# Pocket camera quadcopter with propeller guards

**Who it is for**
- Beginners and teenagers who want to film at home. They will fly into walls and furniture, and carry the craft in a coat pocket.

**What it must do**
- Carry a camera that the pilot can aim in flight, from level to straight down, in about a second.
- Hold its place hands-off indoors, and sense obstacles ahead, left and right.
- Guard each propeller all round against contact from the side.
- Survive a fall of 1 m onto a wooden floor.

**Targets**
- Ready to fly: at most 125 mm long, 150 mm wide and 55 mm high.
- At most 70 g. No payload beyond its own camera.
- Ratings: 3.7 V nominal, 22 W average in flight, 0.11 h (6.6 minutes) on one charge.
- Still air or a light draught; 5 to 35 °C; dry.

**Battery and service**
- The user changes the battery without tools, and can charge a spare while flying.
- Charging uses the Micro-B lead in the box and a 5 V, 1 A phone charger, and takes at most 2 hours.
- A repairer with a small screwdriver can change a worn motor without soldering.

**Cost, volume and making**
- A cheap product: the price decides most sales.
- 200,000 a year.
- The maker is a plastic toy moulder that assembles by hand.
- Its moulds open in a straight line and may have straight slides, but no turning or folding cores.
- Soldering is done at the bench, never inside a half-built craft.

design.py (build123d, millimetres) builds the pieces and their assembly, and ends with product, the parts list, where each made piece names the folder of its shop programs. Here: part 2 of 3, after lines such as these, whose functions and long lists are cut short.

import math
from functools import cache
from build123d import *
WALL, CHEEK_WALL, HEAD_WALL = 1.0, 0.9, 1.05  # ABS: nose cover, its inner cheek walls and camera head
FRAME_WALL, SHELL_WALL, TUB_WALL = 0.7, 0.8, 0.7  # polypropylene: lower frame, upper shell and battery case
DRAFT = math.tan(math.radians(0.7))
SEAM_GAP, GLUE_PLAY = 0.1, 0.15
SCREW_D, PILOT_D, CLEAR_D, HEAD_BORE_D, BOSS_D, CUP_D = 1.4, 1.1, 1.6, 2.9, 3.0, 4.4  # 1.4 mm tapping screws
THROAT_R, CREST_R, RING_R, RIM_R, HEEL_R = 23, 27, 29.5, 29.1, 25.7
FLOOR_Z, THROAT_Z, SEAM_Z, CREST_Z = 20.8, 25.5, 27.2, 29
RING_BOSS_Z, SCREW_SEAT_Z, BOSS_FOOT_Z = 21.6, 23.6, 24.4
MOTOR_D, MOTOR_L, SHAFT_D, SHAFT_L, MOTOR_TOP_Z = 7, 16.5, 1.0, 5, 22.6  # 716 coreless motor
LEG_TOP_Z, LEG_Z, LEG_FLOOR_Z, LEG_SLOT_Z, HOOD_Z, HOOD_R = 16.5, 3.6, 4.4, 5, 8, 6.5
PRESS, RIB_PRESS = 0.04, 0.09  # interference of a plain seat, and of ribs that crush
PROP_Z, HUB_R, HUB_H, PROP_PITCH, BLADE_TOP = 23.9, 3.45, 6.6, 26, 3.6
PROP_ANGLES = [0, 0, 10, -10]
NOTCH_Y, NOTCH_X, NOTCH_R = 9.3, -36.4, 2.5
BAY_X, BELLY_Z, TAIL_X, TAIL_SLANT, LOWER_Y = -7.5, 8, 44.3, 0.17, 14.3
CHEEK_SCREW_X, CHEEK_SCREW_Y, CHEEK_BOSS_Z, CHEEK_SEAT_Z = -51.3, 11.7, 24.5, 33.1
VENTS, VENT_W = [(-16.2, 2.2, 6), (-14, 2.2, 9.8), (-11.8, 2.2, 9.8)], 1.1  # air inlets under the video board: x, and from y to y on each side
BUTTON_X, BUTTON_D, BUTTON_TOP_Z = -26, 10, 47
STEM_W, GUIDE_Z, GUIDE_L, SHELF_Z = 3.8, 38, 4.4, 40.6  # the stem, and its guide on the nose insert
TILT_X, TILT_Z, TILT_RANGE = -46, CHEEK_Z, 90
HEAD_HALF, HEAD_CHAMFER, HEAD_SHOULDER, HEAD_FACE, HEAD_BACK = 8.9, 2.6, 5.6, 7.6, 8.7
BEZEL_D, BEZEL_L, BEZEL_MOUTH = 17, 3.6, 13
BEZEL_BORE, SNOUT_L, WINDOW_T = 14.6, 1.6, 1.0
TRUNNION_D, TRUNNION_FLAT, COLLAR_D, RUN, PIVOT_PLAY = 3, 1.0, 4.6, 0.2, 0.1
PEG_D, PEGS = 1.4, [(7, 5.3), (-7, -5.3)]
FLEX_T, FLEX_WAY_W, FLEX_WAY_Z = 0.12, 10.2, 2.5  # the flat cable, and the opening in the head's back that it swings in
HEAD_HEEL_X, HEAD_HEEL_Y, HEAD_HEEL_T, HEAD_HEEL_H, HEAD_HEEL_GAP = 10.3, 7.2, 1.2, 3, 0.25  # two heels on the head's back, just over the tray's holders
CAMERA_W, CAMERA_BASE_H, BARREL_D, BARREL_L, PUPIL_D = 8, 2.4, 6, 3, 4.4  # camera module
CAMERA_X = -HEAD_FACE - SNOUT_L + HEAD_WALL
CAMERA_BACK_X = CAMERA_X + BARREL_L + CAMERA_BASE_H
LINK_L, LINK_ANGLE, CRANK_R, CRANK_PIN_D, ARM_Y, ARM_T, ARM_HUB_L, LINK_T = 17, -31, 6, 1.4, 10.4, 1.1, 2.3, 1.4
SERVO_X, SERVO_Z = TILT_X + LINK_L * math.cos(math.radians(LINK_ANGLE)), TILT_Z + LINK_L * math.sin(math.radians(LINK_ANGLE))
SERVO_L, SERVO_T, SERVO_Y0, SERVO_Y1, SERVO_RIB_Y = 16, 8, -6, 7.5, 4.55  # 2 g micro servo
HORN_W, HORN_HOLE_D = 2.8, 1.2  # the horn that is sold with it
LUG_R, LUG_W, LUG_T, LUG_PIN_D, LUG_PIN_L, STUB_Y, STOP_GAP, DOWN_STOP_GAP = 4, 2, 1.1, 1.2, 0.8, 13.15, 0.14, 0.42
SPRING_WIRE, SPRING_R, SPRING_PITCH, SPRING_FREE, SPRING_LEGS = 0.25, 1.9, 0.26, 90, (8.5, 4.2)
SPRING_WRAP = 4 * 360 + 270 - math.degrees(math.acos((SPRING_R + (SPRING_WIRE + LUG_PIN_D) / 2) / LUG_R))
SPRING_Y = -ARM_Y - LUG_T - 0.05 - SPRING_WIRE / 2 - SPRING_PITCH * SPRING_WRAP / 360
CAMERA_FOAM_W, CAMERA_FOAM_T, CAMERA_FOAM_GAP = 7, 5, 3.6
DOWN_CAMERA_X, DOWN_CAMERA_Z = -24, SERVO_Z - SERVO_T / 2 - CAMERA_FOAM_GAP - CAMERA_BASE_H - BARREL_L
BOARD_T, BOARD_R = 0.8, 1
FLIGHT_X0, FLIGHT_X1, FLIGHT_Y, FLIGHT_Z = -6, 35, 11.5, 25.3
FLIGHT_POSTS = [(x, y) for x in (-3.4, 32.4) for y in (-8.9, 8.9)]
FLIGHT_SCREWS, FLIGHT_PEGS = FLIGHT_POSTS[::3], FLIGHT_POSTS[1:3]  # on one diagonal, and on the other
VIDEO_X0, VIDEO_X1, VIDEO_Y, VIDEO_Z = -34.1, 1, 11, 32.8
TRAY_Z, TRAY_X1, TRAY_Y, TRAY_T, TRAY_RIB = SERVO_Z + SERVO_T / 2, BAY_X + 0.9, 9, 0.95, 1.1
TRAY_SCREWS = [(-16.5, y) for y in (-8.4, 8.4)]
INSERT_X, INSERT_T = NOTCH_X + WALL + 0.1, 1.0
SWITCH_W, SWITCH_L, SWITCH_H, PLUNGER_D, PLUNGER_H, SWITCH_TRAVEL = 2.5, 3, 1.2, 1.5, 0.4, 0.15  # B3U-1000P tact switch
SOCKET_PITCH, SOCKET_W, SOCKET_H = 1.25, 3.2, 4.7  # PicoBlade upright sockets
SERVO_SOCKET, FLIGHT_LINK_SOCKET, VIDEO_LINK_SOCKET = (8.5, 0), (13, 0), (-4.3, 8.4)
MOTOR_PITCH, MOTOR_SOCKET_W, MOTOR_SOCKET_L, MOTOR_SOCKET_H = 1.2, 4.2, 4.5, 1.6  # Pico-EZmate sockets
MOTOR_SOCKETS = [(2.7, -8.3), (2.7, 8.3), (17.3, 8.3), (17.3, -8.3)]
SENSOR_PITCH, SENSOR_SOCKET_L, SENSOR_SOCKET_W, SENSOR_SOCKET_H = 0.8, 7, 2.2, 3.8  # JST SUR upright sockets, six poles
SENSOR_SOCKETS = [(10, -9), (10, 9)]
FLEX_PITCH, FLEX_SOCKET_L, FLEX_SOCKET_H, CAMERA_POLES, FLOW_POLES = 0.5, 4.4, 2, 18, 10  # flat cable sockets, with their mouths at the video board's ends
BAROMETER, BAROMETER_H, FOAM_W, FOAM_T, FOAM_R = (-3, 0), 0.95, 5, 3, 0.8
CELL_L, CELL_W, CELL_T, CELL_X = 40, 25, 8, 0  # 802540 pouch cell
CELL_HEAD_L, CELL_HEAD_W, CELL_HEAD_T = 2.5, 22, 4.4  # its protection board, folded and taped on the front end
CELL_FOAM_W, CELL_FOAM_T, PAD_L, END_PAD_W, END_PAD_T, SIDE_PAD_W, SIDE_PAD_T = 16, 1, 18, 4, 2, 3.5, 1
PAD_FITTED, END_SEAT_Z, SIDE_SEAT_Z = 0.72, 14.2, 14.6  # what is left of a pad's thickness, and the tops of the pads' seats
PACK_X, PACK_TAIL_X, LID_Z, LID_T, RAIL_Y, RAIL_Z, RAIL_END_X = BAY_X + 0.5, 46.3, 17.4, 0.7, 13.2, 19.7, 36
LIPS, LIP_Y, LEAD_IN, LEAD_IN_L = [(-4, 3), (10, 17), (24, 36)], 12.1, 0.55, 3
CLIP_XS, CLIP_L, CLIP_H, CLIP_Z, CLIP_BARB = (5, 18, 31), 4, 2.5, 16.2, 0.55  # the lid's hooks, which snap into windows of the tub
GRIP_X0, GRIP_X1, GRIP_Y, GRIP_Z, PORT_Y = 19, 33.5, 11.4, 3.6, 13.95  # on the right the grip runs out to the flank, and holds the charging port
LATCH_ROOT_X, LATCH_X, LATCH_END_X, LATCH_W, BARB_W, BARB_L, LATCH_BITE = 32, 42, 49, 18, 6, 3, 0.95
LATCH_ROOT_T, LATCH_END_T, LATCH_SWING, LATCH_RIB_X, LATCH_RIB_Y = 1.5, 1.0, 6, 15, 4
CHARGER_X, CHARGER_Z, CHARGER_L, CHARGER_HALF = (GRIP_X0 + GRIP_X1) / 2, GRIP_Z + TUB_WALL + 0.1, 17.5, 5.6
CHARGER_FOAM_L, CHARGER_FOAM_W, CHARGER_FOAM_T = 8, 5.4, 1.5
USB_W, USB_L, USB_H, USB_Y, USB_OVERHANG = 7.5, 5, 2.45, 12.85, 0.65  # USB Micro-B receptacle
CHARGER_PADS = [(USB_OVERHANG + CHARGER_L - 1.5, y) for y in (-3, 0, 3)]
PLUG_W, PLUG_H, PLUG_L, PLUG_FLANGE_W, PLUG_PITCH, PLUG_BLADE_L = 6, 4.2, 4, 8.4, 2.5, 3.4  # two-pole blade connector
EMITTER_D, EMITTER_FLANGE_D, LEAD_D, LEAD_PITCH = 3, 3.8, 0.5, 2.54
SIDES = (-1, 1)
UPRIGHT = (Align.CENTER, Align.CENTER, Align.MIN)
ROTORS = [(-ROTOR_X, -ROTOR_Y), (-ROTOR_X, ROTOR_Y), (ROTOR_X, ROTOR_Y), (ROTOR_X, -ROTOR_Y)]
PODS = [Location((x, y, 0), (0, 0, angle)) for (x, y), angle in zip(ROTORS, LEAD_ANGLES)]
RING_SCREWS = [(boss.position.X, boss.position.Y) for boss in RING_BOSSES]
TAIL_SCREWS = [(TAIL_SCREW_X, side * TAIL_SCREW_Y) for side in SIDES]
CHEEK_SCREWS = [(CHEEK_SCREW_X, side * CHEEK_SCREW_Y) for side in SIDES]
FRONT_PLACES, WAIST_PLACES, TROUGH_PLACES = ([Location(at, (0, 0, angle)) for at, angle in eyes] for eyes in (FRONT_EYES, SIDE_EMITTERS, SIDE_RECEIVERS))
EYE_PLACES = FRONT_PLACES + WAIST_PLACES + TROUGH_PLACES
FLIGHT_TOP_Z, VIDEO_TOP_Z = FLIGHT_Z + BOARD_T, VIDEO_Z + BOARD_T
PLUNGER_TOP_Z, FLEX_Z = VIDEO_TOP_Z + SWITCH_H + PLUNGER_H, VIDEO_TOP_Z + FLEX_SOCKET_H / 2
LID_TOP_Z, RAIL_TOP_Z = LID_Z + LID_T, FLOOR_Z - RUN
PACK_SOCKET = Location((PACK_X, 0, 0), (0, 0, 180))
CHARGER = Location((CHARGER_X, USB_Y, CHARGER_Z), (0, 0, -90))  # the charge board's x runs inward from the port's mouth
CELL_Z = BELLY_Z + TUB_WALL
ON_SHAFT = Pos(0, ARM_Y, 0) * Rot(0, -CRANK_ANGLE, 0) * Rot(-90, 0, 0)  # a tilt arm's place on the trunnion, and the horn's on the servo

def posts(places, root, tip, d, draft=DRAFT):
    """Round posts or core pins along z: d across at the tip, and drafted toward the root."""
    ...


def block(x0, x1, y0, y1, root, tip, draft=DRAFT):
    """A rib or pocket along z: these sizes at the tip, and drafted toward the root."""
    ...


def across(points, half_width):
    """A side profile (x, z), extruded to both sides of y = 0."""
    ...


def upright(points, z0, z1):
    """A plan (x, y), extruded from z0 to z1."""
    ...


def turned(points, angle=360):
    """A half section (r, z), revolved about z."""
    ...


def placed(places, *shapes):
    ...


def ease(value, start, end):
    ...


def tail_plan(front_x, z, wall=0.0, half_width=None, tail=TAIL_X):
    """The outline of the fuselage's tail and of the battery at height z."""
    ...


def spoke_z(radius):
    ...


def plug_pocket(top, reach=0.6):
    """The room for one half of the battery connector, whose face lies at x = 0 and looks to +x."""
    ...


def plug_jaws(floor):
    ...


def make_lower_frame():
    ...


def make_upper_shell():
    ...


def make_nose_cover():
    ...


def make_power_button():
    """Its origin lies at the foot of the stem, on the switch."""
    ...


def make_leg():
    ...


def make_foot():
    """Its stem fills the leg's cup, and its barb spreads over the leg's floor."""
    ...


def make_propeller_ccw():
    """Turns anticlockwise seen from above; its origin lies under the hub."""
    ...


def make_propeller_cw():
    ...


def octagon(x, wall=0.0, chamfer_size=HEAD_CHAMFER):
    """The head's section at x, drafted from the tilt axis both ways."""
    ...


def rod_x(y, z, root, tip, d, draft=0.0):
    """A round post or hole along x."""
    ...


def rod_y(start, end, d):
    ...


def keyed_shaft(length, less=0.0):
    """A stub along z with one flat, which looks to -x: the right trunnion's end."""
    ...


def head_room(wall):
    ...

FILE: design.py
def make_head_front():
    """The origin lies on the tilt axis; the lens looks to -x."""
    snout = -HEAD_FACE - SNOUT_L
    with BuildPart() as head:
        loft([octagon(0), octagon(-HEAD_SHOULDER), octagon(-HEAD_FACE, 0.25, 5.0)], ruled=True)
        add(rod_x(0, 0, -HEAD_FACE + 0.1, snout, BEZEL_BORE - GLUE_PLAY))
        # cored round the camera's collar, two ribs that set the camera level, and the sockets for the back's pegs; trunnions
        with BuildPart(mode=Mode.SUBTRACT):
            add([head_room(HEAD_WALL), rod_x(0, 0, -HEAD_FACE + HEAD_WALL + 0.2, snout + HEAD_WALL, BEZEL_BORE - 2 * HEAD_WALL - 0.2)])
            add([rod_x(y, z, snout, 0.5, PEG_D + 2 * HEAD_WALL, DRAFT) for y, z in PEGS], mode=Mode.SUBTRACT)
            add(rod_x(0, 0, snout, snout + HEAD_WALL + BARREL_L - 0.4, BARREL_D + 2 * HEAD_WALL), mode=Mode.SUBTRACT)
            with Locations(*[(CAMERA_BACK_X - 1, CAMERA_W / 2 + 0.1, side * (CAMERA_W / 2 - 0.8)) for side in SIDES]):
                Box(8, 5, WALL, align=(Align.MAX, Align.MIN, Align.CENTER), mode=Mode.SUBTRACT)
        add([rod_x(0, 0, 0, snout + HEAD_WALL, BARREL_D + GLUE_PLAY), rod_x(0, 0, 0, snout - 1, PUPIL_D)] + [rod_x(y, z, 1, -3, PEG_D + GLUE_PLAY) for y, z in PEGS], mode=Mode.SUBTRACT)
        for side in SIDES:
            add([rod_y(side * (HEAD_HALF - HEAD_WALL), side * (NOTCH_Y - PIVOT_PLAY), COLLAR_D), rod_y(side * HEAD_HALF, side * ARM_Y, TRUNNION_D)])
        add(ON_SHAFT * keyed_shaft(ARM_HUB_L))
        # on the left trunnion the stop lug, set back from the cheek's wall, its pin for the spring, and the stub that carries the spring
        with BuildSketch(Plane.XZ.offset(ARM_Y + RUN)):
            SlotCenterPoint((0, -LUG_R / 2), (0, -LUG_R), LUG_W)
        extrude(amount=LUG_T - RUN)
        add([rod_y(-ARM_Y, -STUB_Y, TRUNNION_D), Pos(0, 0, -LUG_R) * rod_y(-ARM_Y, -ARM_Y - LUG_T - LUG_PIN_L, LUG_PIN_D)])
    return head.part


def head_back_body(wall=0.0):
    """Square at the top, and round below so that it clears the well's wall as it tilts."""
    back, half = HEAD_BACK - wall, HEAD_HALF - wall
    with BuildPart() as body:
        with BuildSketch(Plane.XZ) as side_view:
            with BuildLine():
                Polyline((back, 0), (back, half + 1), (-1, half + 1), (-1, -half - 1), (0.5, -half - 1), (0.5, -half + 0.1))
                ThreePointArc((0.5, -half + 0.1), (back * 0.72, -half * 0.7), (back, 0))
            make_face()
        extrude(amount=HEAD_HALF + 1, both=True)
        loft([octagon(0, wall), octagon(back - 1.5 + 0.6 * wall, wall), octagon(back, wall + 1.5 - 0.6 * wall, HEAD_CHAMFER - 0.3)], ruled=True, mode=Mode.INTERSECT)
    return body.part


def flex_way():
    """The head's back is open from just above the axis round to its underside, so that the flat cable bends near the axis, on a radius of 3.5 or more."""
    return Rot(0, 90, 0) * block(-FLEX_WAY_Z, HEAD_HALF + 1, -FLEX_WAY_W / 2, FLEX_WAY_W / 2, -0.5, HEAD_BACK + 0.5)


def make_head_back():
    with BuildPart() as back:
        add(head_back_body())
        add(head_back_body(HEAD_WALL), mode=Mode.SUBTRACT)
        # pegs, room for the trunnions' collars, and the flat cable's way
        with BuildPart():
            add([rod_x(y, z, HEAD_BACK, 0, BOSS_D - 0.2, DRAFT) for y, z in PEGS])
            add(head_back_body(HEAD_WALL / 2), mode=Mode.INTERSECT)
        add(rod_y(-10, 10, COLLAR_D + RUN), mode=Mode.SUBTRACT)
        add([rod_x(y, z, 0.5, -2.5, PEG_D) for y, z in PEGS])
        add(flex_way(), mode=Mode.SUBTRACT)
        # a knock that turns the head up lands these heels on the tray, before the lug meets its stop
        sole = VIDEO_Z + HEAD_HEEL_GAP - TILT_Z
        for side in SIDES:
            add(block(-sole, -sole - HEAD_HEEL_H, side * HEAD_HEEL_Y, side * (HEAD_HEEL_Y + HEAD_HEEL_T), HEAD_BACK - 1.2, HEAD_HEEL_X), rotation=(0, 90, 0))
    return back.part


def make_bezel():
    """Along z, from the head's face; it stands just clear of it, so that it always bears on the window."""
    seat = SNOUT_L + WINDOW_T
    with BuildPart() as bezel:
        with BuildSketch(Plane.XZ):
            Polygon((BEZEL_BORE / 2 + 0.2, SEAM_GAP), (BEZEL_D / 2, SEAM_GAP), (BEZEL_D / 2 - 0.05, BEZEL_L - 0.4), (BEZEL_D / 2 - 0.45, BEZEL_L), (BEZEL_MOUTH / 2 + 0.8, BEZEL_L), (BEZEL_MOUTH / 2, seat + 0.4),
                    (BEZEL_MOUTH / 2, seat), (BEZEL_BORE / 2, seat), (BEZEL_BORE / 2, SEAM_GAP + 0.2), align=None)
        revolve(axis=Axis.Z)
    return bezel.part


def make_lens_window():
    with BuildPart() as window:
        Cylinder(BEZEL_BORE / 2 - 0.1, WINDOW_T, align=UPRIGHT)
    return window.part


def make_tilt_arm():
    """Two crush ribs in its bore press the shaft onto the flat, which carries the torque. Its lever is set back from the cheek's inner wall."""
    with BuildPart() as arm:
        with BuildSketch(Plane.XY.offset(RUN)):
            Circle(COLLAR_D / 2)
            SlotCenterPoint((CRANK_R / 2, 0), (CRANK_R, 0), 3)
        extrude(amount=ARM_T - RUN)
        Cylinder(COLLAR_D / 2, ARM_HUB_L, align=UPRIGHT)
        with Locations((CRANK_R, 0, RUN)):
            Cylinder(CRANK_PIN_D / 2, ARM_HUB_L, align=UPRIGHT)
        chamfer(arm.edges().sort_by(Axis.Z)[-1], 0.2)
        add(keyed_shaft(ARM_HUB_L, PRESS), mode=Mode.SUBTRACT)
        grip = (TRUNNION_D - RIB_PRESS) / 2
        with PolarLocations(0, 2, start_angle=-60, angular_range=240):
            add(across([(grip + 0.15, 0), (grip, 0.4), (grip, ARM_HUB_L), (grip + 0.15, ARM_HUB_L)], 0.3))
    return arm.part


def make_tilt_link():
    """An eye for the head's arm, and a pin for the hole in the servo's horn."""
    with BuildPart() as link:
        with BuildSketch():
            SlotCenterPoint((LINK_L / 2, 0), (LINK_L, 0), 1.6)
            Circle(CRANK_PIN_D / 2 + 0.85)
            with Locations((LINK_L, 0)):
                Circle(HORN_W / 2 - 0.2)
            Circle((CRANK_PIN_D + PIVOT_PLAY) / 2, mode=Mode.SUBTRACT)
        extrude(amount=LINK_T)
        add(posts([(LINK_L, 0)], 0, -ARM_T - 0.3, HORN_HOLE_D - PIVOT_PLAY, 0))
        chamfer(link.edges().sort_by(Axis.Z)[0], 0.15)
    return link.part


def spring_path():
    """The wire's centre line: up the leg that bears on the frame, round the coils about z, and out along the leg that bears on the lug's pin."""
    coils = Edge.make_helix(SPRING_PITCH, SPRING_PITCH * SPRING_WRAP / 360, SPRING_R, lefthand=True)
    return [Edge.make_line(coils @ 0 - (coils % 0) * SPRING_LEGS[0], coils @ 0), coils, Edge.make_line(coils @ 1, coils @ 1 + (coils % 1) * SPRING_LEGS[1])]


def make_tilt_spring():
    """Tilting down winds it tighter."""
    path = spring_path()
    with BuildPart() as spring:
        for stretch in path:
            with BuildSketch(Plane(stretch @ 0, z_dir=stretch % 0)):
                Circle(SPRING_WIRE / 2)
            sweep(path=stretch, is_frenet=True)
    return spring.part


def make_board_tray():
    """Holds the servo and the battery plug down, and carries the video board and the nose insert."""
    top = TRAY_Z + TRAY_T
    with BuildPart() as tray:
        with BuildSketch(Plane.XY.offset(TRAY_Z)) as plan:
            with Locations((NOTCH_X - 0.1, 0)):
                Rectangle(TRAY_X1 - NOTCH_X + 0.1, 2 * TRAY_Y, align=(Align.MIN, Align.CENTER))
            fillet(plan.vertices().group_by(Axis.X)[-1], 1.5)
            with Locations(*TRAY_SCREWS):
                Circle(CLEAR_D / 2 + TRAY_RIB + 0.1)
            for x, length, width in ((-27.4, 10.8, 11), (-14.6, 10, 12.6)):
                with Locations((x, 0)):
                    RectangleRounded(length, width, 1.5, mode=Mode.SUBTRACT)
        extrude(amount=TRAY_T)
        add(posts(TRAY_SCREWS, top, VIDEO_Z, CLEAR_D + 2 * TRAY_RIB) + posts([(TRAY_X1 - 1.2, side * 5.6) for side in SIDES], top, VIDEO_Z, 1.5))
        # on each side a holder for the insert, and a rib under the board that carries the push on the power button
        for side in SIDES:
            add(block(NOTCH_X, INSERT_X + INSERT_T + TRAY_RIB, side * 7, side * (TRAY_Y - 0.05), top, VIDEO_Z))
            add(block(INSERT_X + INSERT_T + 0.5, TRAY_SCREWS[0][0], side * (TRAY_Y - 0.05 - TRAY_RIB), side * (TRAY_Y - 0.05), top, VIDEO_Z))
        add(block(INSERT_X - 0.02, INSERT_X + INSERT_T + 0.02, -8, 8, top + 5, top), mode=Mode.SUBTRACT)
        add([block(-25, -21, SERVO_Y0 - 0.1 - TRAY_RIB, SERVO_Y0 - 0.1, TRAY_Z, TRAY_Z - 3), block(-25, -21, SERVO_Y1 + 0.1, SERVO_Y1 + 0.1 + TRAY_RIB, TRAY_Z, TRAY_Z - 3)])
        add(block(BAY_X - TRAY_RIB - 0.1, BAY_X - 0.1, -PLUG_W / 2 + 0.8, PLUG_W / 2 - 0.8, TRAY_Z, LID_Z))
        add(posts(TRAY_SCREWS, TRAY_Z, VIDEO_Z, CLEAR_D, 0), mode=Mode.SUBTRACT)
    return tray.part


def make_nose_insert():
    """A tinted screen behind the head. The flat cable passes under it, and the video board's warm air leaves there too."""
    foot_z, step_z, side_z, crown_z = TRAY_Z + TRAY_T, VIDEO_Z + 0.3, 44.9, 46.05
    guide_d = STEM_W + 0.5
    with BuildPart() as insert:
        with BuildSketch(Plane.YZ.offset(INSERT_X - 1)):
            with BuildLine():
                edge = [(7.9, foot_z), (7.95, step_z), (NOTCH_Y - 0.3, step_z), (NOTCH_Y - 0.2, SHELF_Z), (NOTCH_Y - 0.25, side_z)]
                Polyline(*[(-y, z) for y, z in edge[::-1]], *edge)
                ThreePointArc(edge[-1], (0, crown_z), (-edge[-1][0], side_z))
            make_face()
        extrude(amount=INSERT_T + 2)
        swell = (SHELF_Z - foot_z) * DRAFT
        add(across([(INSERT_X, foot_z), (INSERT_X + INSERT_T, foot_z), (INSERT_X + INSERT_T + swell, SHELF_Z), (INSERT_X + INSERT_T, 47), (INSERT_X, 47), (INSERT_X - swell, SHELF_Z)], NOTCH_Y), mode=Mode.INTERSECT)
        add(block(INSERT_X - 1, INSERT_X + 2, -FLEX_WAY_W / 2 - 0.6, FLEX_WAY_W / 2 + 0.6, foot_z - 1, TILT_Z + FLEX_WAY_Z + 1.5), mode=Mode.SUBTRACT)
        # a shelf with a sleeve, which holds the power button upright until the nose cover is on
        add(block(INSERT_X + INSERT_T / 2, BUTTON_X, -1.8, 1.8, SHELF_Z - INSERT_T / 2, SHELF_Z + INSERT_T / 2, 0))
        add([post for z in (GUIDE_Z, GUIDE_Z + GUIDE_L) for post in posts([(BUTTON_X, 0)], SHELF_Z, z, guide_d + 2 * INSERT_T, 0)])
        add(posts([(BUTTON_X, 0)], GUIDE_Z + GUIDE_L, GUIDE_Z, guide_d - 0.1) + posts([(BUTTON_X, 0)], GUIDE_Z + GUIDE_L, GUIDE_Z + GUIDE_L - 0.4, guide_d - 0.1, 1), mode=Mode.SUBTRACT)
    return insert.part


def battery_body(wall=0.0):
    """The tub, with the thumb grip under its tail and a step in its tail wall that seats the cell's rear pad; with a wall, the room inside."""
    top, edge_r = LID_Z + wall, 2.4
    with BuildPart() as body:
        loft([tail_plan(PACK_X + 0.15 + wall, BELLY_Z + wall, wall, tail=PACK_TAIL_X), tail_plan(PACK_X + wall, top, wall, tail=PACK_TAIL_X)])
        fillet(body.faces().sort_by(Axis.Z)[0].edges().filter_by(lambda edge: edge.center().X > PACK_X + 2), edge_r - wall)
        seat_x, half = CELL_X + CELL_L + END_PAD_T * PAD_FITTED + TUB_WALL - wall, PAD_L / 2 - 0.4 + wall
        add(block(seat_x, PACK_TAIL_X, -half, half, BELLY_Z - 1, END_SEAT_Z - TUB_WALL + wall), mode=Mode.SUBTRACT)
        with BuildPart() as grip:
            with BuildSketch(Plane.XY.offset(BELLY_Z + edge_r)) as plan:
                with Locations((CHARGER_X, (PORT_Y - GRIP_Y) / 2)):
                    Rectangle(GRIP_X1 - GRIP_X0 - 2 * wall, GRIP_Y + PORT_Y - 2 * wall)
                fillet(plan.vertices().group_by(Axis.Y)[0], 4 - wall)
                fillet(plan.vertices().group_by(Axis.Y)[-1], 2 - wall)
            extrude(amount=GRIP_Z + wall - BELLY_Z - edge_r, taper=2)
            fillet(grip.faces().sort_by(Axis.Z)[0].edges(), 1.3 - wall)
    return body.part


def socket_pocket():
    return placed([PACK_SOCKET], *plug_pocket(LID_Z + 1))


def tub_windows(side, reach=LOWER_Y + 1):
    """The windows for the lid's hooks, and on the right the charging port."""
    windows = [block(x - 0.15, x + CLIP_L + 0.15, side * (CELL_W / 2), side * reach, LID_Z - CLIP_H + 0.1, CLIP_Z + 0.05, 0) for x in CLIP_XS]
    port = block(CHARGER_X - USB_W / 2, CHARGER_X + USB_W / 2, USB_Y, reach, CHARGER_Z + BOARD_T, CHARGER_Z + BOARD_T + USB_H, 0)
    return windows + [port.fillet(0.5, port.edges().filter_by(Axis.Y))] * (side > 0)


def make_battery_tub():
    with BuildPart() as tub:
        add(battery_body())
        add(battery_body(TUB_WALL), mode=Mode.SUBTRACT)
        # jaws for the socket, a full-width wall and two flats for the cell's pads, and ribs round the charge board, one of which takes the push of the plug
        with BuildPart():
            front, back, middle = CELL_X - CELL_HEAD_L - END_PAD_T * PAD_FITTED, USB_Y - USB_OVERHANG - CHARGER_L - 0.05, CELL_X + CELL_L / 2
            add(placed([PACK_SOCKET], *plug_jaws(BELLY_Z)) + [block(front - TUB_WALL, front, -15, 15, BELLY_Z, LID_Z - PLUG_H)])
            add(block(GRIP_X0, GRIP_X1, back - 0.9, back, CHARGER_Z - 0.2, CHARGER_Z + BOARD_T + 0.4, 0))
            for side in SIDES:
                add(block(middle - PAD_L / 2, middle + PAD_L / 2, side * (CELL_W / 2 + SIDE_PAD_T * PAD_FITTED), side * 15, BELLY_Z, SIDE_SEAT_Z))
                for y in (back + 3, USB_Y - 3):
                    add([block(CHARGER_X + side * reach, CHARGER_X + side * 8, y, y + TUB_WALL, CHARGER_Z - 0.2, z, 0) for reach, z in ((0, CHARGER_Z), (CHARGER_HALF + 0.05, CHARGER_Z + BOARD_T))])
            add(battery_body(TUB_WALL / 2), mode=Mode.INTERSECT)
        add(socket_pocket() + tub_windows(-1) + tub_windows(1), mode=Mode.SUBTRACT)
        # slots under the charger, which let out its heat
        with BuildSketch(Plane.XY.offset(GRIP_Z)), Locations((CHARGER_X, 2)), GridLocations(0, 2.4, 1, 3):
            SlotOverall(7, VENT_W)
        extrude(amount=TUB_WALL + 0.1, mode=Mode.SUBTRACT)
    return tub.part


def under_latch():
    """The gap (x, z) between the lid and its tongue, which widens toward the tail."""
    return [(LATCH_END_X, RAIL_TOP_Z - LATCH_END_T), (LATCH_ROOT_X, RAIL_TOP_Z - LATCH_ROOT_T), (LATCH_ROOT_X, LID_TOP_Z)]


def clip_y():
    """The outer face of the lid's hooks, just inside the tub's wall."""
    return LOWER_Y - (SEAM_Z - LID_Z) * DRAFT - TUB_WALL - 0.1


def make_battery_lid():
    web = LIP_Y - RUN
    with BuildPart() as lid:
        extrude(tail_plan(PACK_X, LID_Z, tail=PACK_TAIL_X), amount=LID_T)
        # rails, pointed at the front from the side, from below and from above
        with BuildPart():
            with BuildSketch(Plane.YZ.offset(PACK_X)):
                Polygon((web - FRAME_WALL, LID_TOP_Z), (web, LID_TOP_Z), (web, RAIL_Z), (RAIL_Y, RAIL_Z), (RAIL_Y, RAIL_TOP_Z), (web - FRAME_WALL, RAIL_TOP_Z), align=None)
            extrude(amount=RAIL_END_X - PACK_X)
            add(upright([(PACK_X, web - 0.2), (PACK_X + LEAD_IN_L, RAIL_Y), (PACK_X, RAIL_Y)], LID_TOP_Z, RAIL_TOP_Z), mode=Mode.SUBTRACT)
            add(Pos(0, web + 1, 0) * across([(PACK_X, RAIL_Z), (PACK_X + LEAD_IN_L + 1, RAIL_Z), (PACK_X, RAIL_Z + LEAD_IN)], 1), mode=Mode.SUBTRACT)
            add(across([(PACK_X, RAIL_TOP_Z - 0.25), (PACK_X + 1, RAIL_TOP_Z), (PACK_X, RAIL_TOP_Z)], LOWER_Y), mode=Mode.SUBTRACT)
            mirror(about=Plane.XZ)
        # six hooks that snap into the tub, and two lips that locate its front
        y, tip = clip_y(), LID_Z - CLIP_H
        for x in CLIP_XS:
            with BuildSketch(Plane.YZ.offset(x)):
                Polygon((y - TUB_WALL, LID_Z), (y - TUB_WALL, tip), (y - 0.1, tip), (y + CLIP_BARB, CLIP_Z - 0.3), (y + CLIP_BARB, CLIP_Z), (y, CLIP_Z), (y, LID_Z), align=None)
                mirror(about=Plane.YZ)
            extrude(amount=CLIP_L)
        add([block(PACK_X + TUB_WALL + 0.1, PACK_X + 5, side * (y - TUB_WALL), side * y, LID_Z, LID_Z - 1, 0) for side in SIDES])
        # The latch: a sprung tongue over the closed lid, which is its stop, with a ramped barb and a ribbed pad clear of the tail.
        # Its root is a beam from rail to rail, with two ribs. About 4 N on the pad free the pack.
        heel, crest = LATCH_ROOT_X - LATCH_ROOT_T, FLOOR_Z + LATCH_BITE
        add(across([*under_latch()[:2], (LATCH_ROOT_X, RAIL_TOP_Z), (LATCH_END_X, RAIL_TOP_Z)], LATCH_W / 2))
        add(block(heel, LATCH_ROOT_X, -web + 0.3, web - 0.3, LID_TOP_Z, RAIL_TOP_Z, 0))
        rib = across([(LATCH_RIB_X, LID_TOP_Z), (heel, LID_TOP_Z), (heel, RAIL_TOP_Z), (heel - 6, RAIL_TOP_Z), (LATCH_RIB_X, LID_TOP_Z + 0.6)], 0.4)
        add(placed([(0, side * LATCH_RIB_Y) for side in SIDES], rib))
        add(placed([(LATCH_END_X - 1.5 * k, 0, RAIL_TOP_Z) for k in range(3)], across([(0, 0), (-0.1, 0.4), (-0.6, 0.4), (-0.9, 0)], LATCH_W / 2 - 1)))
        add(across([(LATCH_X - BARB_L, RAIL_TOP_Z), (LATCH_X, RAIL_TOP_Z), (LATCH_X, crest), (LATCH_X - 0.6, crest)], BARB_W / 2))
    return lid.part


def bare_board(x0, x1, half_width, holes):
    with BuildPart() as board:
        with BuildSketch():
            with Locations(((x0 + x1) / 2, 0)):
                RectangleRounded(x1 - x0, 2 * half_width, BOARD_R)
            for hole in holes:
                with Locations(hole):
                    Circle(CLEAR_D / 2, mode=Mode.SUBTRACT)
        extrude(amount=BOARD_T)
    return board.part


def make_flight_board():
    return bare_board(FLIGHT_X0, FLIGHT_X1, FLIGHT_Y, FLIGHT_POSTS)


def make_video_board():
    return bare_board(VIDEO_X0, VIDEO_X1, VIDEO_Y, TRAY_SCREWS)


def make_charge_board():
    return bare_board(USB_OVERHANG, USB_OVERHANG + CHARGER_L, CHARGER_HALF, [])


def foam_pad(width, thickness, length=None):
    with BuildPart() as foam:
        with BuildSketch():
            RectangleRounded(length or width, width, FOAM_R)
        extrude(amount=thickness)
    return foam.part


def make_barometer_foam():
    """Lies over the sensor, and is glued to the board on both sides of it so that its port stays open."""
    return foam_pad(FOAM_W, FOAM_T)


def make_camera_foam():
    return foam_pad(CAMERA_FOAM_W, CAMERA_FOAM_T)


def make_cell_foam():
    """The lid squeezes it by 30%."""
    return foam_pad(CELL_FOAM_W, CELL_FOAM_T)


def make_end_pad():
    """Spreads a crash over the cell's end."""
    return foam_pad(END_PAD_W, END_PAD_T, PAD_L)


def make_charger_foam():
    """Lies on the USB socket."""
    return foam_pad(CHARGER_FOAM_W, CHARGER_FOAM_T, CHARGER_FOAM_L)


def make_side_pad():
    return foam_pad(SIDE_PAD_W, SIDE_PAD_T, PAD_L)


# Bought pieces

def make_motor_can():
    """716 coreless motor; the origin lies on its front face."""
    with BuildPart() as can:
        Cylinder(MOTOR_D / 2, MOTOR_L, align=(Align.CENTER, Align.CENTER, Align.MAX))
        chamfer(can.edges().filter_by(GeomType.CIRCLE), 0.25)
        Cylinder(1.5, 0.8, align=UPRIGHT)
        add(posts([(0, 0)], 1, -MOTOR_L + 2, SHAFT_D + 0.04, 0), mode=Mode.SUBTRACT)
    return can.part


def make_motor_shaft():
    with BuildPart() as shaft:
        add(posts([(0, 0)], -MOTOR_L + 2, SHAFT_L, SHAFT_D, 0))
    return shaft.part


def make_servo_case():
    """The origin lies on the output's axis, which runs along y."""
    with BuildPart() as case:
        with Locations((-SERVO_T / 2, SERVO_Y0, 0)):
            Box(SERVO_L, SERVO_Y1 - SERVO_Y0, SERVO_T, align=(Align.MIN, Align.MIN, Align.CENTER))
        fillet(case.edges().filter_by(Axis.Y), 0.5)
        add(rod_y(SERVO_Y1, ARM_Y - 0.6, SERVO_T - 1))
        add(rod_y(SERVO_Y1 - 2, ARM_Y, TRUNNION_D + 0.06), mode=Mode.SUBTRACT)
    return case.part


def make_servo_output():
    """The splined shaft with its stock horn and the horn's screw, drawn as one"""
    with BuildPart() as horn:
        with BuildSketch():
            SlotCenterPoint((CRANK_R / 2, 0), (CRANK_R, 0), HORN_W)
            with Locations((CRANK_R, 0)):
                Circle(HORN_HOLE_D / 2, mode=Mode.SUBTRACT)
        extrude(amount=ARM_T)
        add(posts([(0, 0)], -0.4, ARM_HUB_L - 0.7, COLLAR_D, 0) + posts([(0, 0)], 0, ARM_HUB_L, 2.4, 0))
    with BuildPart() as output:
        add([rod_y(SERVO_Y1 - 2, ARM_Y, TRUNNION_D), ON_SHAFT * horn.part])
    return output.part


def make_camera_module():
    """The lens looks to -z from the origin."""
    with BuildPart() as camera:
        Cylinder(BARREL_D / 2, BARREL_L, align=UPRIGHT)
        with Locations((0, 0, BARREL_L)):
            Box(CAMERA_W, CAMERA_W, CAMERA_BASE_H, align=UPRIGHT)
        Cone(PUPIL_D / 2 - 0.3, 0.8, 0.6, align=UPRIGHT, mode=Mode.SUBTRACT)
    return camera.part


def make_emitter():
    """T-1 infrared emitter or receiver with cropped leads; it looks to +x from the front of its flange."""
    with BuildPart() as emitter:
        add([rod_x(0, 0, -1, 0, EMITTER_FLANGE_D), rod_x(0, 0, 0, 4.2, EMITTER_D)])
        fillet(emitter.edges().sort_by(Axis.X)[-1], EMITTER_D / 2 - 0.1)
        add([rod_x(side * LEAD_PITCH / 2, 0, -1, -2, LEAD_D) for side in SIDES])
    return emitter.part


def make_switch_body():
    with BuildPart() as body:
        Box(SWITCH_W, SWITCH_L, SWITCH_H, align=UPRIGHT)
        add(posts([(0, 0)], SWITCH_H, 0.5, PLUNGER_D + 0.06, 0), mode=Mode.SUBTRACT)
    return body.part


def make_switch_plunger():
    with BuildPart() as plunger:
        add(posts([(0, 0)], 0.5 + SWITCH_TRAVEL, SWITCH_H + PLUNGER_H, PLUNGER_D, 0))
    return plunger.part


def make_socket(poles):
    """An upright PicoBlade socket, its poles along x. Its keyed plug is drawn in one with it"""
    length = (poles - 1) * SOCKET_PITCH + 3
    with BuildPart() as socket:
        Box(length, SOCKET_W, SOCKET_H - 0.6, align=UPRIGHT)
        Box(length - 0.5, SOCKET_W - 0.8, SOCKET_H, align=UPRIGHT)
        with Locations((0, 0, SOCKET_H)), GridLocations(SOCKET_PITCH, 0, poles, 1):
            Box(0.9, 1.0, 1.6, mode=Mode.SUBTRACT)
    return socket.part


def make_motor_socket():
    """A Pico-EZmate socket, whose keyed plug is pressed in from above; the leads leave toward +y. Both are drawn as one"""
    with BuildPart() as socket:
        Box(MOTOR_SOCKET_W, MOTOR_SOCKET_L, MOTOR_SOCKET_H - 0.2, align=UPRIGHT)
        with Locations((0, 0.3)):
            Box(MOTOR_SOCKET_W - 1.2, MOTOR_SOCKET_L - 0.6, MOTOR_SOCKET_H, align=UPRIGHT)
        with Locations((0, MOTOR_SOCKET_L / 2, MOTOR_SOCKET_H / 2)), GridLocations(MOTOR_PITCH, 0, 2, 1):
            Box(0.9, 2.4, 0.9, mode=Mode.SUBTRACT)
    return socket.part


def make_sensor_socket():
    """An upright JST SUR socket, its six poles along x. Its keyed plug is drawn in one with it"""
    with BuildPart() as socket:
        Box(SENSOR_SOCKET_L, SENSOR_SOCKET_W, SENSOR_SOCKET_H - 0.8, align=UPRIGHT)
        Box(SENSOR_SOCKET_L - 0.8, SENSOR_SOCKET_W - 0.7, SENSOR_SOCKET_H, align=UPRIGHT)
        with Locations((0, 0, SENSOR_SOCKET_H)), GridLocations(SENSOR_PITCH, 0, 6, 1):
            Box(0.5, 0.6, 1.6, mode=Mode.SUBTRACT)
    return socket.part


def make_flex_socket(poles):
    """A socket for a flat cable of 0.5 mm pitch."""
    cable_w = (poles + 1) * FLEX_PITCH
    with BuildPart() as socket:
        Box(FLEX_SOCKET_L, cable_w + 3.6, FLEX_SOCKET_H, align=(Align.MIN, Align.CENTER, Align.MIN))
        Box(1, cable_w + 4.9, FLEX_SOCKET_H, align=(Align.MIN, Align.CENTER, Align.MIN))
        with Locations((0, 0, FLEX_SOCKET_H / 2)):
            Box(6, cable_w + 0.1, 0.4, mode=Mode.SUBTRACT)
    return socket.part


def make_usb_socket():
    """USB Micro-B."""
    with BuildPart() as socket:
        with BuildSketch(Plane.YZ) as shell:
            Rectangle(USB_W, USB_H, align=(Align.CENTER, Align.MIN))
            chamfer(shell.vertices().group_by(Axis.Y)[0], 0.9)
        extrude(amount=USB_L)
        extrude(offset(shell.sketch, -0.3, mode=Mode.PRIVATE), amount=3.5, mode=Mode.SUBTRACT)
        with Locations((0.8, 0, USB_H - 0.9)):
            Box(3, 5, 0.6, align=(Align.MIN, Align.CENTER, Align.CENTER))
    return socket.part


def make_barometer():
    with BuildPart() as chip:
        Box(2.5, 2, BAROMETER_H, align=UPRIGHT)
    return chip.part


def connector_half():
    with BuildPart() as half:
        Box(PLUG_L, PLUG_W, PLUG_H, align=(Align.MAX, Align.CENTER, Align.MIN))
        with Locations((-1.7, 0, 0)):
            Box(1, PLUG_FLANGE_W, PLUG_H, align=UPRIGHT)
    return half.part


def make_battery_plug():
    with BuildPart() as plug:
        add(connector_half())
        with Locations((0, 0, PLUG_H / 2)), GridLocations(0, PLUG_PITCH, 1, 2):
            Box(PLUG_BLADE_L, 0.5, 2.4, align=(Align.MIN, Align.CENTER, Align.CENTER))
    return plug.part


def make_battery_socket():
    with BuildPart() as socket:
        add(connector_half())
        with Locations((0, 0, PLUG_H / 2)), GridLocations(0, PLUG_PITCH, 1, 2):
            Box(3.3, 0.5, 2.8, align=(Align.MAX, Align.CENTER, Align.CENTER), mode=Mode.SUBTRACT)
    return socket.part


def make_cell():
    """The pouch, with its protection board ahead of it."""
    with BuildPart() as cell:
        Box(CELL_L, CELL_W, CELL_T, align=(Align.MIN, Align.CENTER, Align.MIN))
        fillet(cell.edges().filter_by(Axis.X), 2.5)
        chamfer(cell.faces().sort_by(Axis.X)[-1].edges(), 0.3)
        Box(CELL_HEAD_L, CELL_HEAD_W, CELL_HEAD_T, align=(Align.MAX, Align.CENTER, Align.MIN))
    return cell.part


def make_screw(length):
    with BuildPart() as screw:
        add(turned([(0, -length), (0.15, -length), (SCREW_D / 2, 1.12 - length), (SCREW_D / 2, 0), (1.33, 0), (1.33, 0.67), (0.95, 1.16), (0, 1.16)]))
        with Locations((0, 0, 1.16)), PolarLocations(0, 2, angular_range=180):
            Box(1.5, 0.35, 1.3, mode=Mode.SUBTRACT)
    return screw.part


# Wiring

def cable(d, finish, points, on="frame"):
    """A lead through points on one body, or (body, point); it passes each on the arc through its neighbours."""
    bodies, spots = zip(*[(p[0], Vector(p[1])) if isinstance(p[0], str) else (on, Vector(p)) for p in points])
    legs = [(b - a) / (b - a).length ** 2 for a, b in zip(spots, spots[1:])]
    ways = [(a + b).normalized() for a, b in zip(legs[:1] + legs, legs + legs[-1:])]
    return {"d": d, "finish": finish + " plastic", "through": [[body, list(spot), list(way)] for body, spot, way in zip(bodies, spots, ways)]}


def arch(start, end, z, steps=4):
    """Half a turn from start up, over and down to end, both (x, y), springing at height z."""
    a, b = Vector(*start, z), Vector(*end, z)
    turns = [math.pi * k / steps for k in range(steps + 1)]
    return [tuple((a + b) / 2 + (a - b) / 2 * math.cos(t) + Vector(0, 0, (a - b).length / 2 * math.sin(t))) for t in turns]

def motor_lead(pod, socket, pole):
    """From the motor's end cap, up the leg's hood, along the wide spoke and through the haunch to its socket."""
    bottom, side, rear = MOTOR_TOP_Z - MOTOR_L, math.copysign(1, socket[1]), pod.position.X > 0
    radial = [(1.5, bottom), (2.7, bottom - 0.65), (3.55, bottom - 0.3), (3.85, bottom + 0.8), (3.9, HOOD_Z), (5.0, HOOD_Z + 3.5), (5.3, LEG_TOP_Z - 1), (5.5, LEG_TOP_Z + 1), (6.2, spoke_z(6) - 2), (7.6, spoke_z(7.6) - 1.5),
              (15, spoke_z(15) - 1.4), (THROAT_R - 1, spoke_z(THROAT_R - 1) - 1.35), (THROAT_R + 2, FLOOR_Z + 0.75)]
    x, mouth, z = socket[0] + pole * MOTOR_PITCH / 2, abs(socket[1]) + MOTOR_SOCKET_L / 2, FLIGHT_TOP_Z + MOTOR_SOCKET_H / 2
    points = [tuple((pod * Pos(r, 0.34 * pole * side, height)).position) for r, height in radial]
    if rear:
        way = [(3.1 + 0.35 * pole, 23.2, 22.4), (5.2 + 0.3 * pole, 19.6 + 0.3 * pole, 23.2), (12, 16.2 + 0.4 * pole, 25.2), (x - 1.2, 14 + 0.4 * pole, 26.5)]
    else:
        way = [(-2.4 + 0.25 * pole, 24.2 + 0.25 * pole, 22.4), (0.6 + 0.35 * pole, 20.6, 23.8), (x - 0.3, 15, 26.2)]
    return points + [(px, side * py, pz) for px, py, pz in way + [(x, mouth + 0.6, z), (x, mouth - 1, z)]]


def sensor_lead(place, pole):
    """From an emitter or a receiver, inside the front ring or the haunch, and over the flight board's edge into the socket on its side."""
    side, lead, z = math.copysign(1, place.position.Y), pole * LEAD_PITCH / 2, place.position.Z
    pair = EYE_PLACES.index(place) // 2
    socket_x, socket_y = SENSOR_SOCKETS[-1]
    x, y, plug_z = socket_x + (2 * (pair - 1) + pole / 2) * SENSOR_PITCH, abs(place.position.Y) - 2, FLIGHT_TOP_Z + SENSOR_SOCKET_H
    front = [(-45.2, 20 - lead, z), (-44.4, 20.1 - 0.5 * lead, z), (-43, 19.4 - 0.3 * lead, z), (-39.5, 16.6 - 0.2 * pole, 22.9), (-34, 14.4 - 0.25 * pole, 22.4), (-27, 13.7 - 0.25 * pole, 22.2), (-12, 12.6 - 0.25 * pole, 22.4),
             (x - 4, 12.6 - 0.25 * pole, 22.5), (x - 0.8, 12.6 - 0.2 * pole, 23.7)]
    waist = [(lead, y, z), (1.3 * lead, y - 2, z), (2.1 * pole, y - 6, z), (0.4 * pole, 34, z), (0.3 * pole + 0.4, 25, 25.6), (x - 4.2, 17, 26), (x - 0.6, 13.6, 26.2)]
    trough = [(lead, y, z), (lead, y - 0.9, z + 0.4), (lead, y - 1.35, z + 1.6), (0.9 * lead, y - 1.7, 22.2), (0.5 * pole, y - 4.5, 23.7), (0.3 * pole + 1.2, 25, 24.4), (x - 6.6, 16.4, 22.6), (x - 1.2, 13.2, 23.8)]
    way = (front, waist, trough)[pair] + [(x, 12.4, 27.8)] + arch((x, 12.2), (x, socket_y), plug_z + 0.2) + [(x, socket_y, plug_z - 0.8)]
    return [(px, side * py, pz) for px, py, pz in way]


def battery_lead(pad):
    """Half a turn up from the plug's back, along the floor, and a quarter turn up into the board. It is soldered at the bench, and plug and board go in together."""
    x, y, low, high = BAY_X - PLUG_L - 0.3, math.copysign(PLUG_PITCH / 2, pad[1]), LID_Z - PLUG_H / 2, FLOOR_Z + FRAME_WALL + 0.7
    r, rise = (high - low) / 2, FLIGHT_Z - high
    turn = [(x - r * math.sin(k * math.pi / 6), y + (pad[1] - y) * ease(k, 0, 7), low + r - r * math.cos(k * math.pi / 6)) for k in range(7)]
    up = [(pad[0] - rise + rise * math.sin(k * math.pi / 8), pad[1], FLIGHT_Z - rise * math.cos(k * math.pi / 8)) for k in range(5)]
    return [(BAY_X + 0.1 - PLUG_L, y, low), *turn, *up]


def charge_lead(pole):
    """From the cell's protection board, along the tub's lower right edge, and down into the grip: plus, thermistor and minus."""
    y, z = [(12.25, 9.38), (12.7, 9.87), (12.83, 10.5)][pole]
    pad = (CHARGER * Pos(*CHARGER_PADS[pole], BOARD_T)).position
    lane, turn, low = GRIP_X0 + 1.4 + 0.7 * pole, pad.Y + 1.2 + pole, CELL_Z - 0.7
    along = [(x, y, z) for x in (CELL_X + 0.6, CELL_X + 2, CELL_X + 6, lane - 5, lane - 1.3)]
    under = [(lane - 0.3, y - 0.2, z - 0.5), (lane, 10.8, low), (lane, 8.6, low), (lane, turn + 3, low), (lane + 0.1, turn + 1, low), (lane + 1.1, turn, low), (pad.X - 0.8, (turn + pad.Y) / 2 + 0.4, low - 0.3)]
    return [(CELL_X - CELL_HEAD_L / 2, CELL_HEAD_W / 2, z), (CELL_X - 0.8, y - 0.3, z), *along, *under, (pad.X, pad.Y, pad.Z + 1), tuple(pad)]


def head_flex():
    """From the camera's back through the tilt axis, in a shallow bow, and straight into its socket."""
    return [("head", (TILT_X + CAMERA_BACK_X, 0, TILT_Z)), (TILT_X + 6.5, 0, FLEX_Z + 0.9), (VIDEO_X0 - 0.6, 0, FLEX_Z), (VIDEO_X0 + 2.8, 0, FLEX_Z)]


def down_flex():
    """Up behind the servo, through the tray's window, aft under the video board, and round its rear edge into the socket on top."""
    low = TRAY_Z + TRAY_T + 0.5
    r = (FLEX_Z - low) / 2
    turn = [(VIDEO_X1 + 0.4 + r * math.sin(k * math.pi / 4), low + r - r * math.cos(k * math.pi / 4)) for k in range(5)]
    way = [(-18.4, 17.9), (-17.7, 19.8), (-17.5, 26.5), (-16.4, low - 1.2), (-13.5, low), *turn, (VIDEO_X1 - 2.8, FLEX_Z)]
    return [(DOWN_CAMERA_X + CAMERA_W / 2, 0, DOWN_CAMERA_Z + BARREL_L + 2)] + [(x, 0, z) for x, z in way]


def servo_lead(pole):
    end, y, plug_z = SERVO_X - SERVO_T / 2 + SERVO_L, pole * SOCKET_PITCH, FLIGHT_TOP_Z + SOCKET_H
    run = [(end, 3.6 + pole * 0.55, SERVO_Z + 2), (end + 2, 3.6 + pole * 0.55, SERVO_Z + 2), (-8, 4.2 + pole * 0.55, 28.3), (-1, 3.8 + pole * 0.55, 28.4), (2.6, 2 + pole * 0.8, 28.5), (4.4, 0.5 + y, 29.6)]
    return run + arch((4.9, y), (SERVO_SOCKET[0], y), plug_z + 0.8) + [(SERVO_SOCKET[0], y, plug_z - 0.8)]


def link_lead(pole):
    along, start_z, end_z = (pole - 2.5) * SOCKET_PITCH, VIDEO_TOP_Z + SOCKET_H, FLIGHT_TOP_Z + SOCKET_H
    x0, y0, x1 = VIDEO_LINK_SOCKET[0] + along, VIDEO_LINK_SOCKET[1], FLIGHT_LINK_SOCKET[0]
    return [(x0, y0, start_z - 0.8), (x0, y0, start_z + 0.2), (x0 + 0.3, y0 - 1, start_z + 1.9), (x0 + 2, y0 - 3.6 + 0.3 * along, start_z + 2.4), (x1 - 7, along + 0.6, start_z + 0.4),
            (x1 - 1.2, along, start_z - 2.8), (x1, along, end_z + 1), (x1, along, end_z - 0.8)]


if __name__ == "__main__":
    head, servo = Pos(TILT_X, 0, TILT_Z), Pos(SERVO_X, 0, SERVO_Z)
    forward, upside_down, crosswise = Rot(0, -90, 0), Rot(180, 0, 0), Rot(0, 0, 90)
    crank_pin, servo_pin = [(shaft * ON_SHAFT * Pos(CRANK_R, 0, ARM_T + RUN / 2)).position for shaft in (head, servo)]
    motors = [Pos(x, y, MOTOR_TOP_Z) for x, y in ROTORS]
    propellers = [Location((x, y, PROP_Z), (0, 0, angle)) for (x, y), angle in zip(ROTORS, PROP_ANGLES)]
    switch = Pos(BUTTON_X, 0, VIDEO_TOP_Z)
    can, shaft, leg, foot, emitter = make_motor_can(), make_motor_shaft(), make_leg(), make_foot(), make_emitter()
    propeller_cw, propeller_ccw, arm, camera = make_propeller_cw(), make_propeller_ccw(), make_tilt_arm(), make_camera_module()
    short_screw, cheek_screw, tray_screw = make_screw(4), make_screw(5), make_screw(8)
    motor_socket, sensor_socket, link_socket = make_motor_socket(), make_sensor_socket(), make_socket(6)
    end_pad, side_pad = make_end_pad(), make_side_pad()
    spring = head * Pos(0, SPRING_Y, 0) * Rot(-90, 0, 0)
    spring_tips = [list((spring * Pos(tip)).position) for tip in (spring_path()[0] @ 0, spring_path()[-1] @ 1)]
    cell_ends = [Plane((x, 0, z), x_dir=(0, 1, 0), z_dir=(way, 0, 0)).location for x, z, way in ((CELL_X - CELL_HEAD_L, CELL_Z + CELL_HEAD_T / 2, -1), (CELL_X + CELL_L, END_SEAT_Z - END_PAD_W / 2, 1))]
    cell_sides = [Plane((CELL_X + CELL_L / 2, side * CELL_W / 2, SIDE_SEAT_Z - SIDE_PAD_W / 2), x_dir=(1, 0, 0), z_dir=(0, side, 0)).location for side in SIDES]

    assembly = Compound(children=[
        Location() * make_lower_frame(),  # Lower frame-1
        Location() * make_upper_shell(),  # Upper shell-1
        Location() * make_nose_cover(),  # Nose cover-1
        Pos(BUTTON_X, 0, PLUNGER_TOP_Z) * make_power_button(),  # Power button-1
        *[pod * leg for pod in PODS],  # Leg
        *[pod * foot for pod in PODS],  # Foot
        *[place * can for place in motors[0::2]],  # Motor CW
        *[place * shaft for place in motors[0::2]],  # Motor shaft CW
        *[place * can for place in motors[1::2]],  # Motor CCW
        *[place * shaft for place in motors[1::2]],  # Motor shaft CCW
        *[place * propeller_cw for place in propellers[0::2]],  # Propeller CW
        *[place * propeller_ccw for place in propellers[1::2]],  # Propeller CCW
        head * make_head_front(),  # Head front-1
        head * make_head_back(),  # Head back-1
        head * Pos(-HEAD_FACE, 0, 0) * forward * make_bezel(),  # Bezel-1
        head * Pos(-HEAD_FACE - SNOUT_L, 0, 0) * forward * make_lens_window(),  # Lens window-1
        head * Pos(CAMERA_X, 0, 0) * Rot(0, 90, 0) * camera,  # Camera module-1
        Pos(DOWN_CAMERA_X, 0, DOWN_CAMERA_Z) * camera,  # Flow camera-1
        Pos(DOWN_CAMERA_X, 0, DOWN_CAMERA_Z + BARREL_L + CAMERA_BASE_H) * make_camera_foam(),  # Camera foam-1
        head * ON_SHAFT * arm,  # Tilt arm-1
        spring * make_tilt_spring(),  # Tilt spring-1
        Pos(crank_pin) * Rot(0, -LINK_ANGLE, 0) * Rot(-90, 0, 0) * make_tilt_link(),  # Tilt link-1
        servo * make_servo_case(),  # Servo-1
        servo * make_servo_output(),  # Servo output-1
        Location() * make_board_tray(),  # Board tray-1
        Location() * make_nose_insert(),  # Nose insert-1
        Pos(0, 0, FLIGHT_Z) * make_flight_board(),  # Flight board-1
        Pos(*BAROMETER, FLIGHT_TOP_Z) * make_barometer(),  # Barometer-1
        Pos(*BAROMETER, FLIGHT_TOP_Z) * make_barometer_foam(),  # Barometer foam-1
        *[Location((x, y, FLIGHT_TOP_Z), (0, 0, 0 if y > 0 else 180)) * motor_socket for x, y in MOTOR_SOCKETS],  # Motor socket
        *[Pos(x, y, FLIGHT_TOP_Z) * sensor_socket for x, y in SENSOR_SOCKETS],  # Sensor socket
        Pos(*SERVO_SOCKET, FLIGHT_TOP_Z) * crosswise * make_socket(3),  # Servo socket-1
        Pos(*FLIGHT_LINK_SOCKET, FLIGHT_TOP_Z) * crosswise * link_socket,  # Link socket-1
        Pos(0, 0, VIDEO_Z) * make_video_board(),  # Video board-1
        Pos(*VIDEO_LINK_SOCKET, VIDEO_TOP_Z) * link_socket,  # Link socket-2
        Pos(VIDEO_X0, 0, VIDEO_TOP_Z) * make_flex_socket(CAMERA_POLES),  # Camera socket-1
        Pos(VIDEO_X1, 0, VIDEO_TOP_Z) * Rot(0, 0, 180) * make_flex_socket(FLOW_POLES),  # Flow socket-1
        switch * make_switch_body(),  # Power switch-1
        switch * make_switch_plunger(),  # Switch plunger-1
        *[place * emitter for place in FRONT_PLACES[:1] + WAIST_PLACES],  # Infrared emitter
        *[place * emitter for place in FRONT_PLACES[1:] + TROUGH_PLACES],  # Infrared receiver
        Pos(BAY_X + 0.1, 0, LID_Z - PLUG_H) * make_battery_plug(),  # Battery plug-1
        Location() * make_battery_tub(),  # Battery tub-1
        Location() * make_battery_lid(),  # Battery lid-1
        Pos(CELL_X, 0, CELL_Z) * make_cell(),  # Cell-1
        Pos(CELL_X + CELL_L / 2, 0, CELL_Z + CELL_T) * make_cell_foam(),  # Cell foam-1
        *[place * end_pad for place in cell_ends],  # End pad
        *[place * side_pad for place in cell_sides],  # Side pad
        CHARGER * make_charge_board(),  # Charge board-1
        CHARGER * Pos(0, 0, BOARD_T) * make_usb_socket(),  # USB socket-1
        CHARGER * Pos(USB_L / 2, 0, BOARD_T + USB_H) * crosswise * make_charger_foam(),  # Charger foam-1
        PACK_SOCKET * Pos(0, 0, LID_Z - PLUG_H) * make_battery_socket(),  # Battery socket-1
        *[Pos(x, y, SCREW_SEAT_Z) * upside_down * short_screw for x, y in RING_SCREWS + TAIL_SCREWS],  # Shell screw
        *[Pos(x, y, CHEEK_SEAT_Z) * upside_down * cheek_screw for x, y in CHEEK_SCREWS],  # Cheek screw
        *[Pos(x, y, FLIGHT_TOP_Z) * short_screw for x, y in FLIGHT_SCREWS],  # Board screw
        *[Pos(x, y, VIDEO_TOP_Z) * tray_screw for x, y in TRAY_SCREWS],  # Tray screw
    ])

    copies = lambda name, count: [f"{name}-{k + 1}" for k in range(count)]
    made = lambda name, material, finish: {name: {"folder": name.lower().replace(" ", "_"), "material": material, "finish": finish}}
    shell_colour, frame_colour, dark = "#e6e7e6 plastic", "#d3d5d4 plastic", "#2b2f33 plastic"
    motor_name = "coreless motor 716, 3.7 V 1.6 A at 45000 rpm, 5 A stalled, 1 mm shaft, {} 28 AWG leads with plug"
    servo_name, switch_name = "2 g micro servo with horn and overload clutch, 3.7 V 0.3 A, 0.02 N m", "tact switch B3U-1000P, 1.5 N, 12 V 50 mA"
    socket = lambda poles: {"bought": f"PicoBlade 1.25 mm socket with keyed plug, {poles} poles", "material": "PA6", "finish": "#f1ecdc plastic", "grams": 0.03 * poles}
    flex_socket = lambda poles: {"bought": f"flat cable socket, 0.5 mm pitch, {poles} poles", "material": "PA6", "finish": "#f1ecdc plastic", "grams": 0.01 * poles}
    rotors = [(f"rotor {name}", hand, k) for name, hand, k in (("front left", "CW", 1), ("front right", "CCW", 1), ("rear right", "CW", 2), ("rear left", "CCW", 2))]
    spin = lambda turns: {name: 360 * turns * (-1 if hand == "CW" else 1) for name, hand, _ in rotors}
    up, down = [0, 0, 1], [0, 0, -1]
    pads = copies("End pad", 2) + copies("Side pad", 2)
    on_flight_board = ["Barometer-1", "Servo socket-1", "Link socket-1", *copies("Motor socket", 4), *copies("Sensor socket", 2)]
    on_video_board = ["Link socket-2", "Camera socket-1", "Flow socket-1"]

    product = {
        "name": "CZ06 pocket camera quadcopter",
        "yearly": 200000,
        "pieces": {
            **made("Lower frame", "PP", frame_colour), **made("Upper shell", "PP", shell_colour), **made("Nose cover", "ABS", shell_colour), **made("Power button", "ABS", shell_colour),
            **made("Leg", "PP", frame_colour), **made("Foot", "TPE", "#8d8c88 plastic"), **made("Propeller CW", "PP", dark), **made("Propeller CCW", "PP", dark),
            **made("Head front", "ABS", "#55575a plastic"), **made("Head back", "ABS", "#55575a plastic"), **made("Bezel", "ABS", "#8b8e91 paint"), **made("Lens window", "acrylic", "clear"),
            **made("Tilt arm", "acetal (POM)", "white plastic"), **made("Tilt link", "acetal (POM)", "white plastic"), **made("Board tray", "ABS", "black plastic"), **made("Nose insert", "PC", "#30231c plastic"),
            **made("Battery tub", "PP", frame_colour), **made("Battery lid", "PP", frame_colour),
            **made("Flight board", "FR4", "green"), **made("Video board", "FR4", "green"), **made("Barometer foam", "foam", "black foam"), **made("Camera foam", "foam", "black foam"), **made("Cell foam", "foam", "black foam"),
            **made("Charge board", "FR4", "green"), **made("End pad", "foam", "black foam"), **made("Side pad", "foam", "black foam"), **made("Tilt spring", "spring steel", "steel"),
            **made("Charger foam", "foam", "black foam"),
            "Motor CW": {"bought": motor_name.format("red and blue"), "material": "steel", "finish": "nickel steel", "grams": 2.6},
            "Motor shaft CW": {"bought": motor_name.format("red and blue"), "material": "steel", "finish": "steel", "grams": 0.12},
            "Motor CCW": {"bought": motor_name.format("black and white"), "material": "steel", "finish": "nickel steel", "grams": 2.6},
            "Motor shaft CCW": {"bought": motor_name.format("black and white"), "material": "steel", "finish": "steel", "grams": 0.12},
            "Servo": {"bought": servo_name, "material": "ABS", "finish": "#1d3f8f plastic", "grams": 1.9},
            "Servo output": {"bought": servo_name, "material": "acetal (POM)", "finish": "white plastic", "grams": 0.1},
            "Camera module": {"bought": "camera module 8 x 8, fixed focus, 2.8 V, 8-bit parallel bus, with 18-way flat cable", "material": "PC", "finish": "black plastic", "grams": 0.35},
            "Flow camera": {"bought": "optical flow camera module 8 x 8, 2.8 V, 2-bit serial bus, with 10-way flat cable", "material": "PC", "finish": "black plastic", "grams": 0.35},
            "Infrared receiver": {"bought": "infrared phototransistor 3 mm, 940 nm, with daylight filter", "material": "epoxy", "finish": "#1b1d26 plastic", "grams": 0.06},
            "Infrared emitter": {"bought": "infrared emitter 3 mm, 940 nm 20 mA", "material": "epoxy", "finish": "#1b1d26 plastic", "grams": 0.06},
            "Barometer": {"bought": "BMP280 barometer", "material": "steel", "finish": "steel", "grams": 0.02},
            "Servo socket": socket(3), "Link socket": socket(6), "Camera socket": flex_socket(CAMERA_POLES), "Flow socket": flex_socket(FLOW_POLES),
            "Motor socket": {"bought": "Pico-EZmate 1.2 mm socket with keyed plug, 2 poles, 3 A", "material": "PA6", "finish": "black plastic", "grams": 0.06},
            "Sensor socket": {"bought": "JST SUR 0.8 mm socket with keyed plug, 6 poles", "material": "PA6", "finish": "#f1ecdc plastic", "grams": 0.08},
            "USB socket": {"bought": "USB Micro-B receptacle, 5 V 1.8 A", "material": "steel", "finish": "nickel steel", "grams": 0.22},
            "Power switch": {"bought": switch_name, "material": "PA6", "finish": "steel", "grams": 0.02},
            "Switch plunger": {"bought": switch_name, "material": "PA6", "finish": "black plastic", "grams": 0.01},
            "Battery plug": {"bought": "two-pole blade connector 10 A, plug", "material": "PA6", "finish": "black plastic", "grams": 0.25},
            "Battery socket": {"bought": "two-pole blade connector 10 A, socket", "material": "PA6", "finish": "black plastic", "grams": 0.25},
            "Cell": {"bought": "lithium polymer cell 802540, 3.7 V 680 mAh 20 C, with protection board and thermistor", "material": "aluminium", "finish": "aluminium", "grams": 13.5},
            "Shell screw": {"bought": "TAPPING 1.4x4"}, "Board screw": {"bought": "TAPPING 1.4x4"}, "Cheek screw": {"bought": "TAPPING 1.4x5"}, "Tray screw": {"bought": "TAPPING 1.4x8"},
        },
        "bodies": {
            "frame": ["Lower frame-1"],
            **{name: [f"Motor shaft {hand}-{k}", f"Propeller {hand}-{k}"] for name, hand, k in rotors},
            "servo arm": ["Servo output-1"],
            "link": ["Tilt link-1"],
            "head": ["Head front-1", "Head back-1", "Bezel-1", "Lens window-1", "Camera module-1", "Tilt arm-1"],
            "button": ["Power button-1"],
            "plunger": ["Switch plunger-1"],
            "battery": ["Battery lid-1", "Battery tub-1", "Cell-1", "Cell foam-1", "Battery socket-1", "Charge board-1", "USB socket-1", "Charger foam-1", *pads],
        },
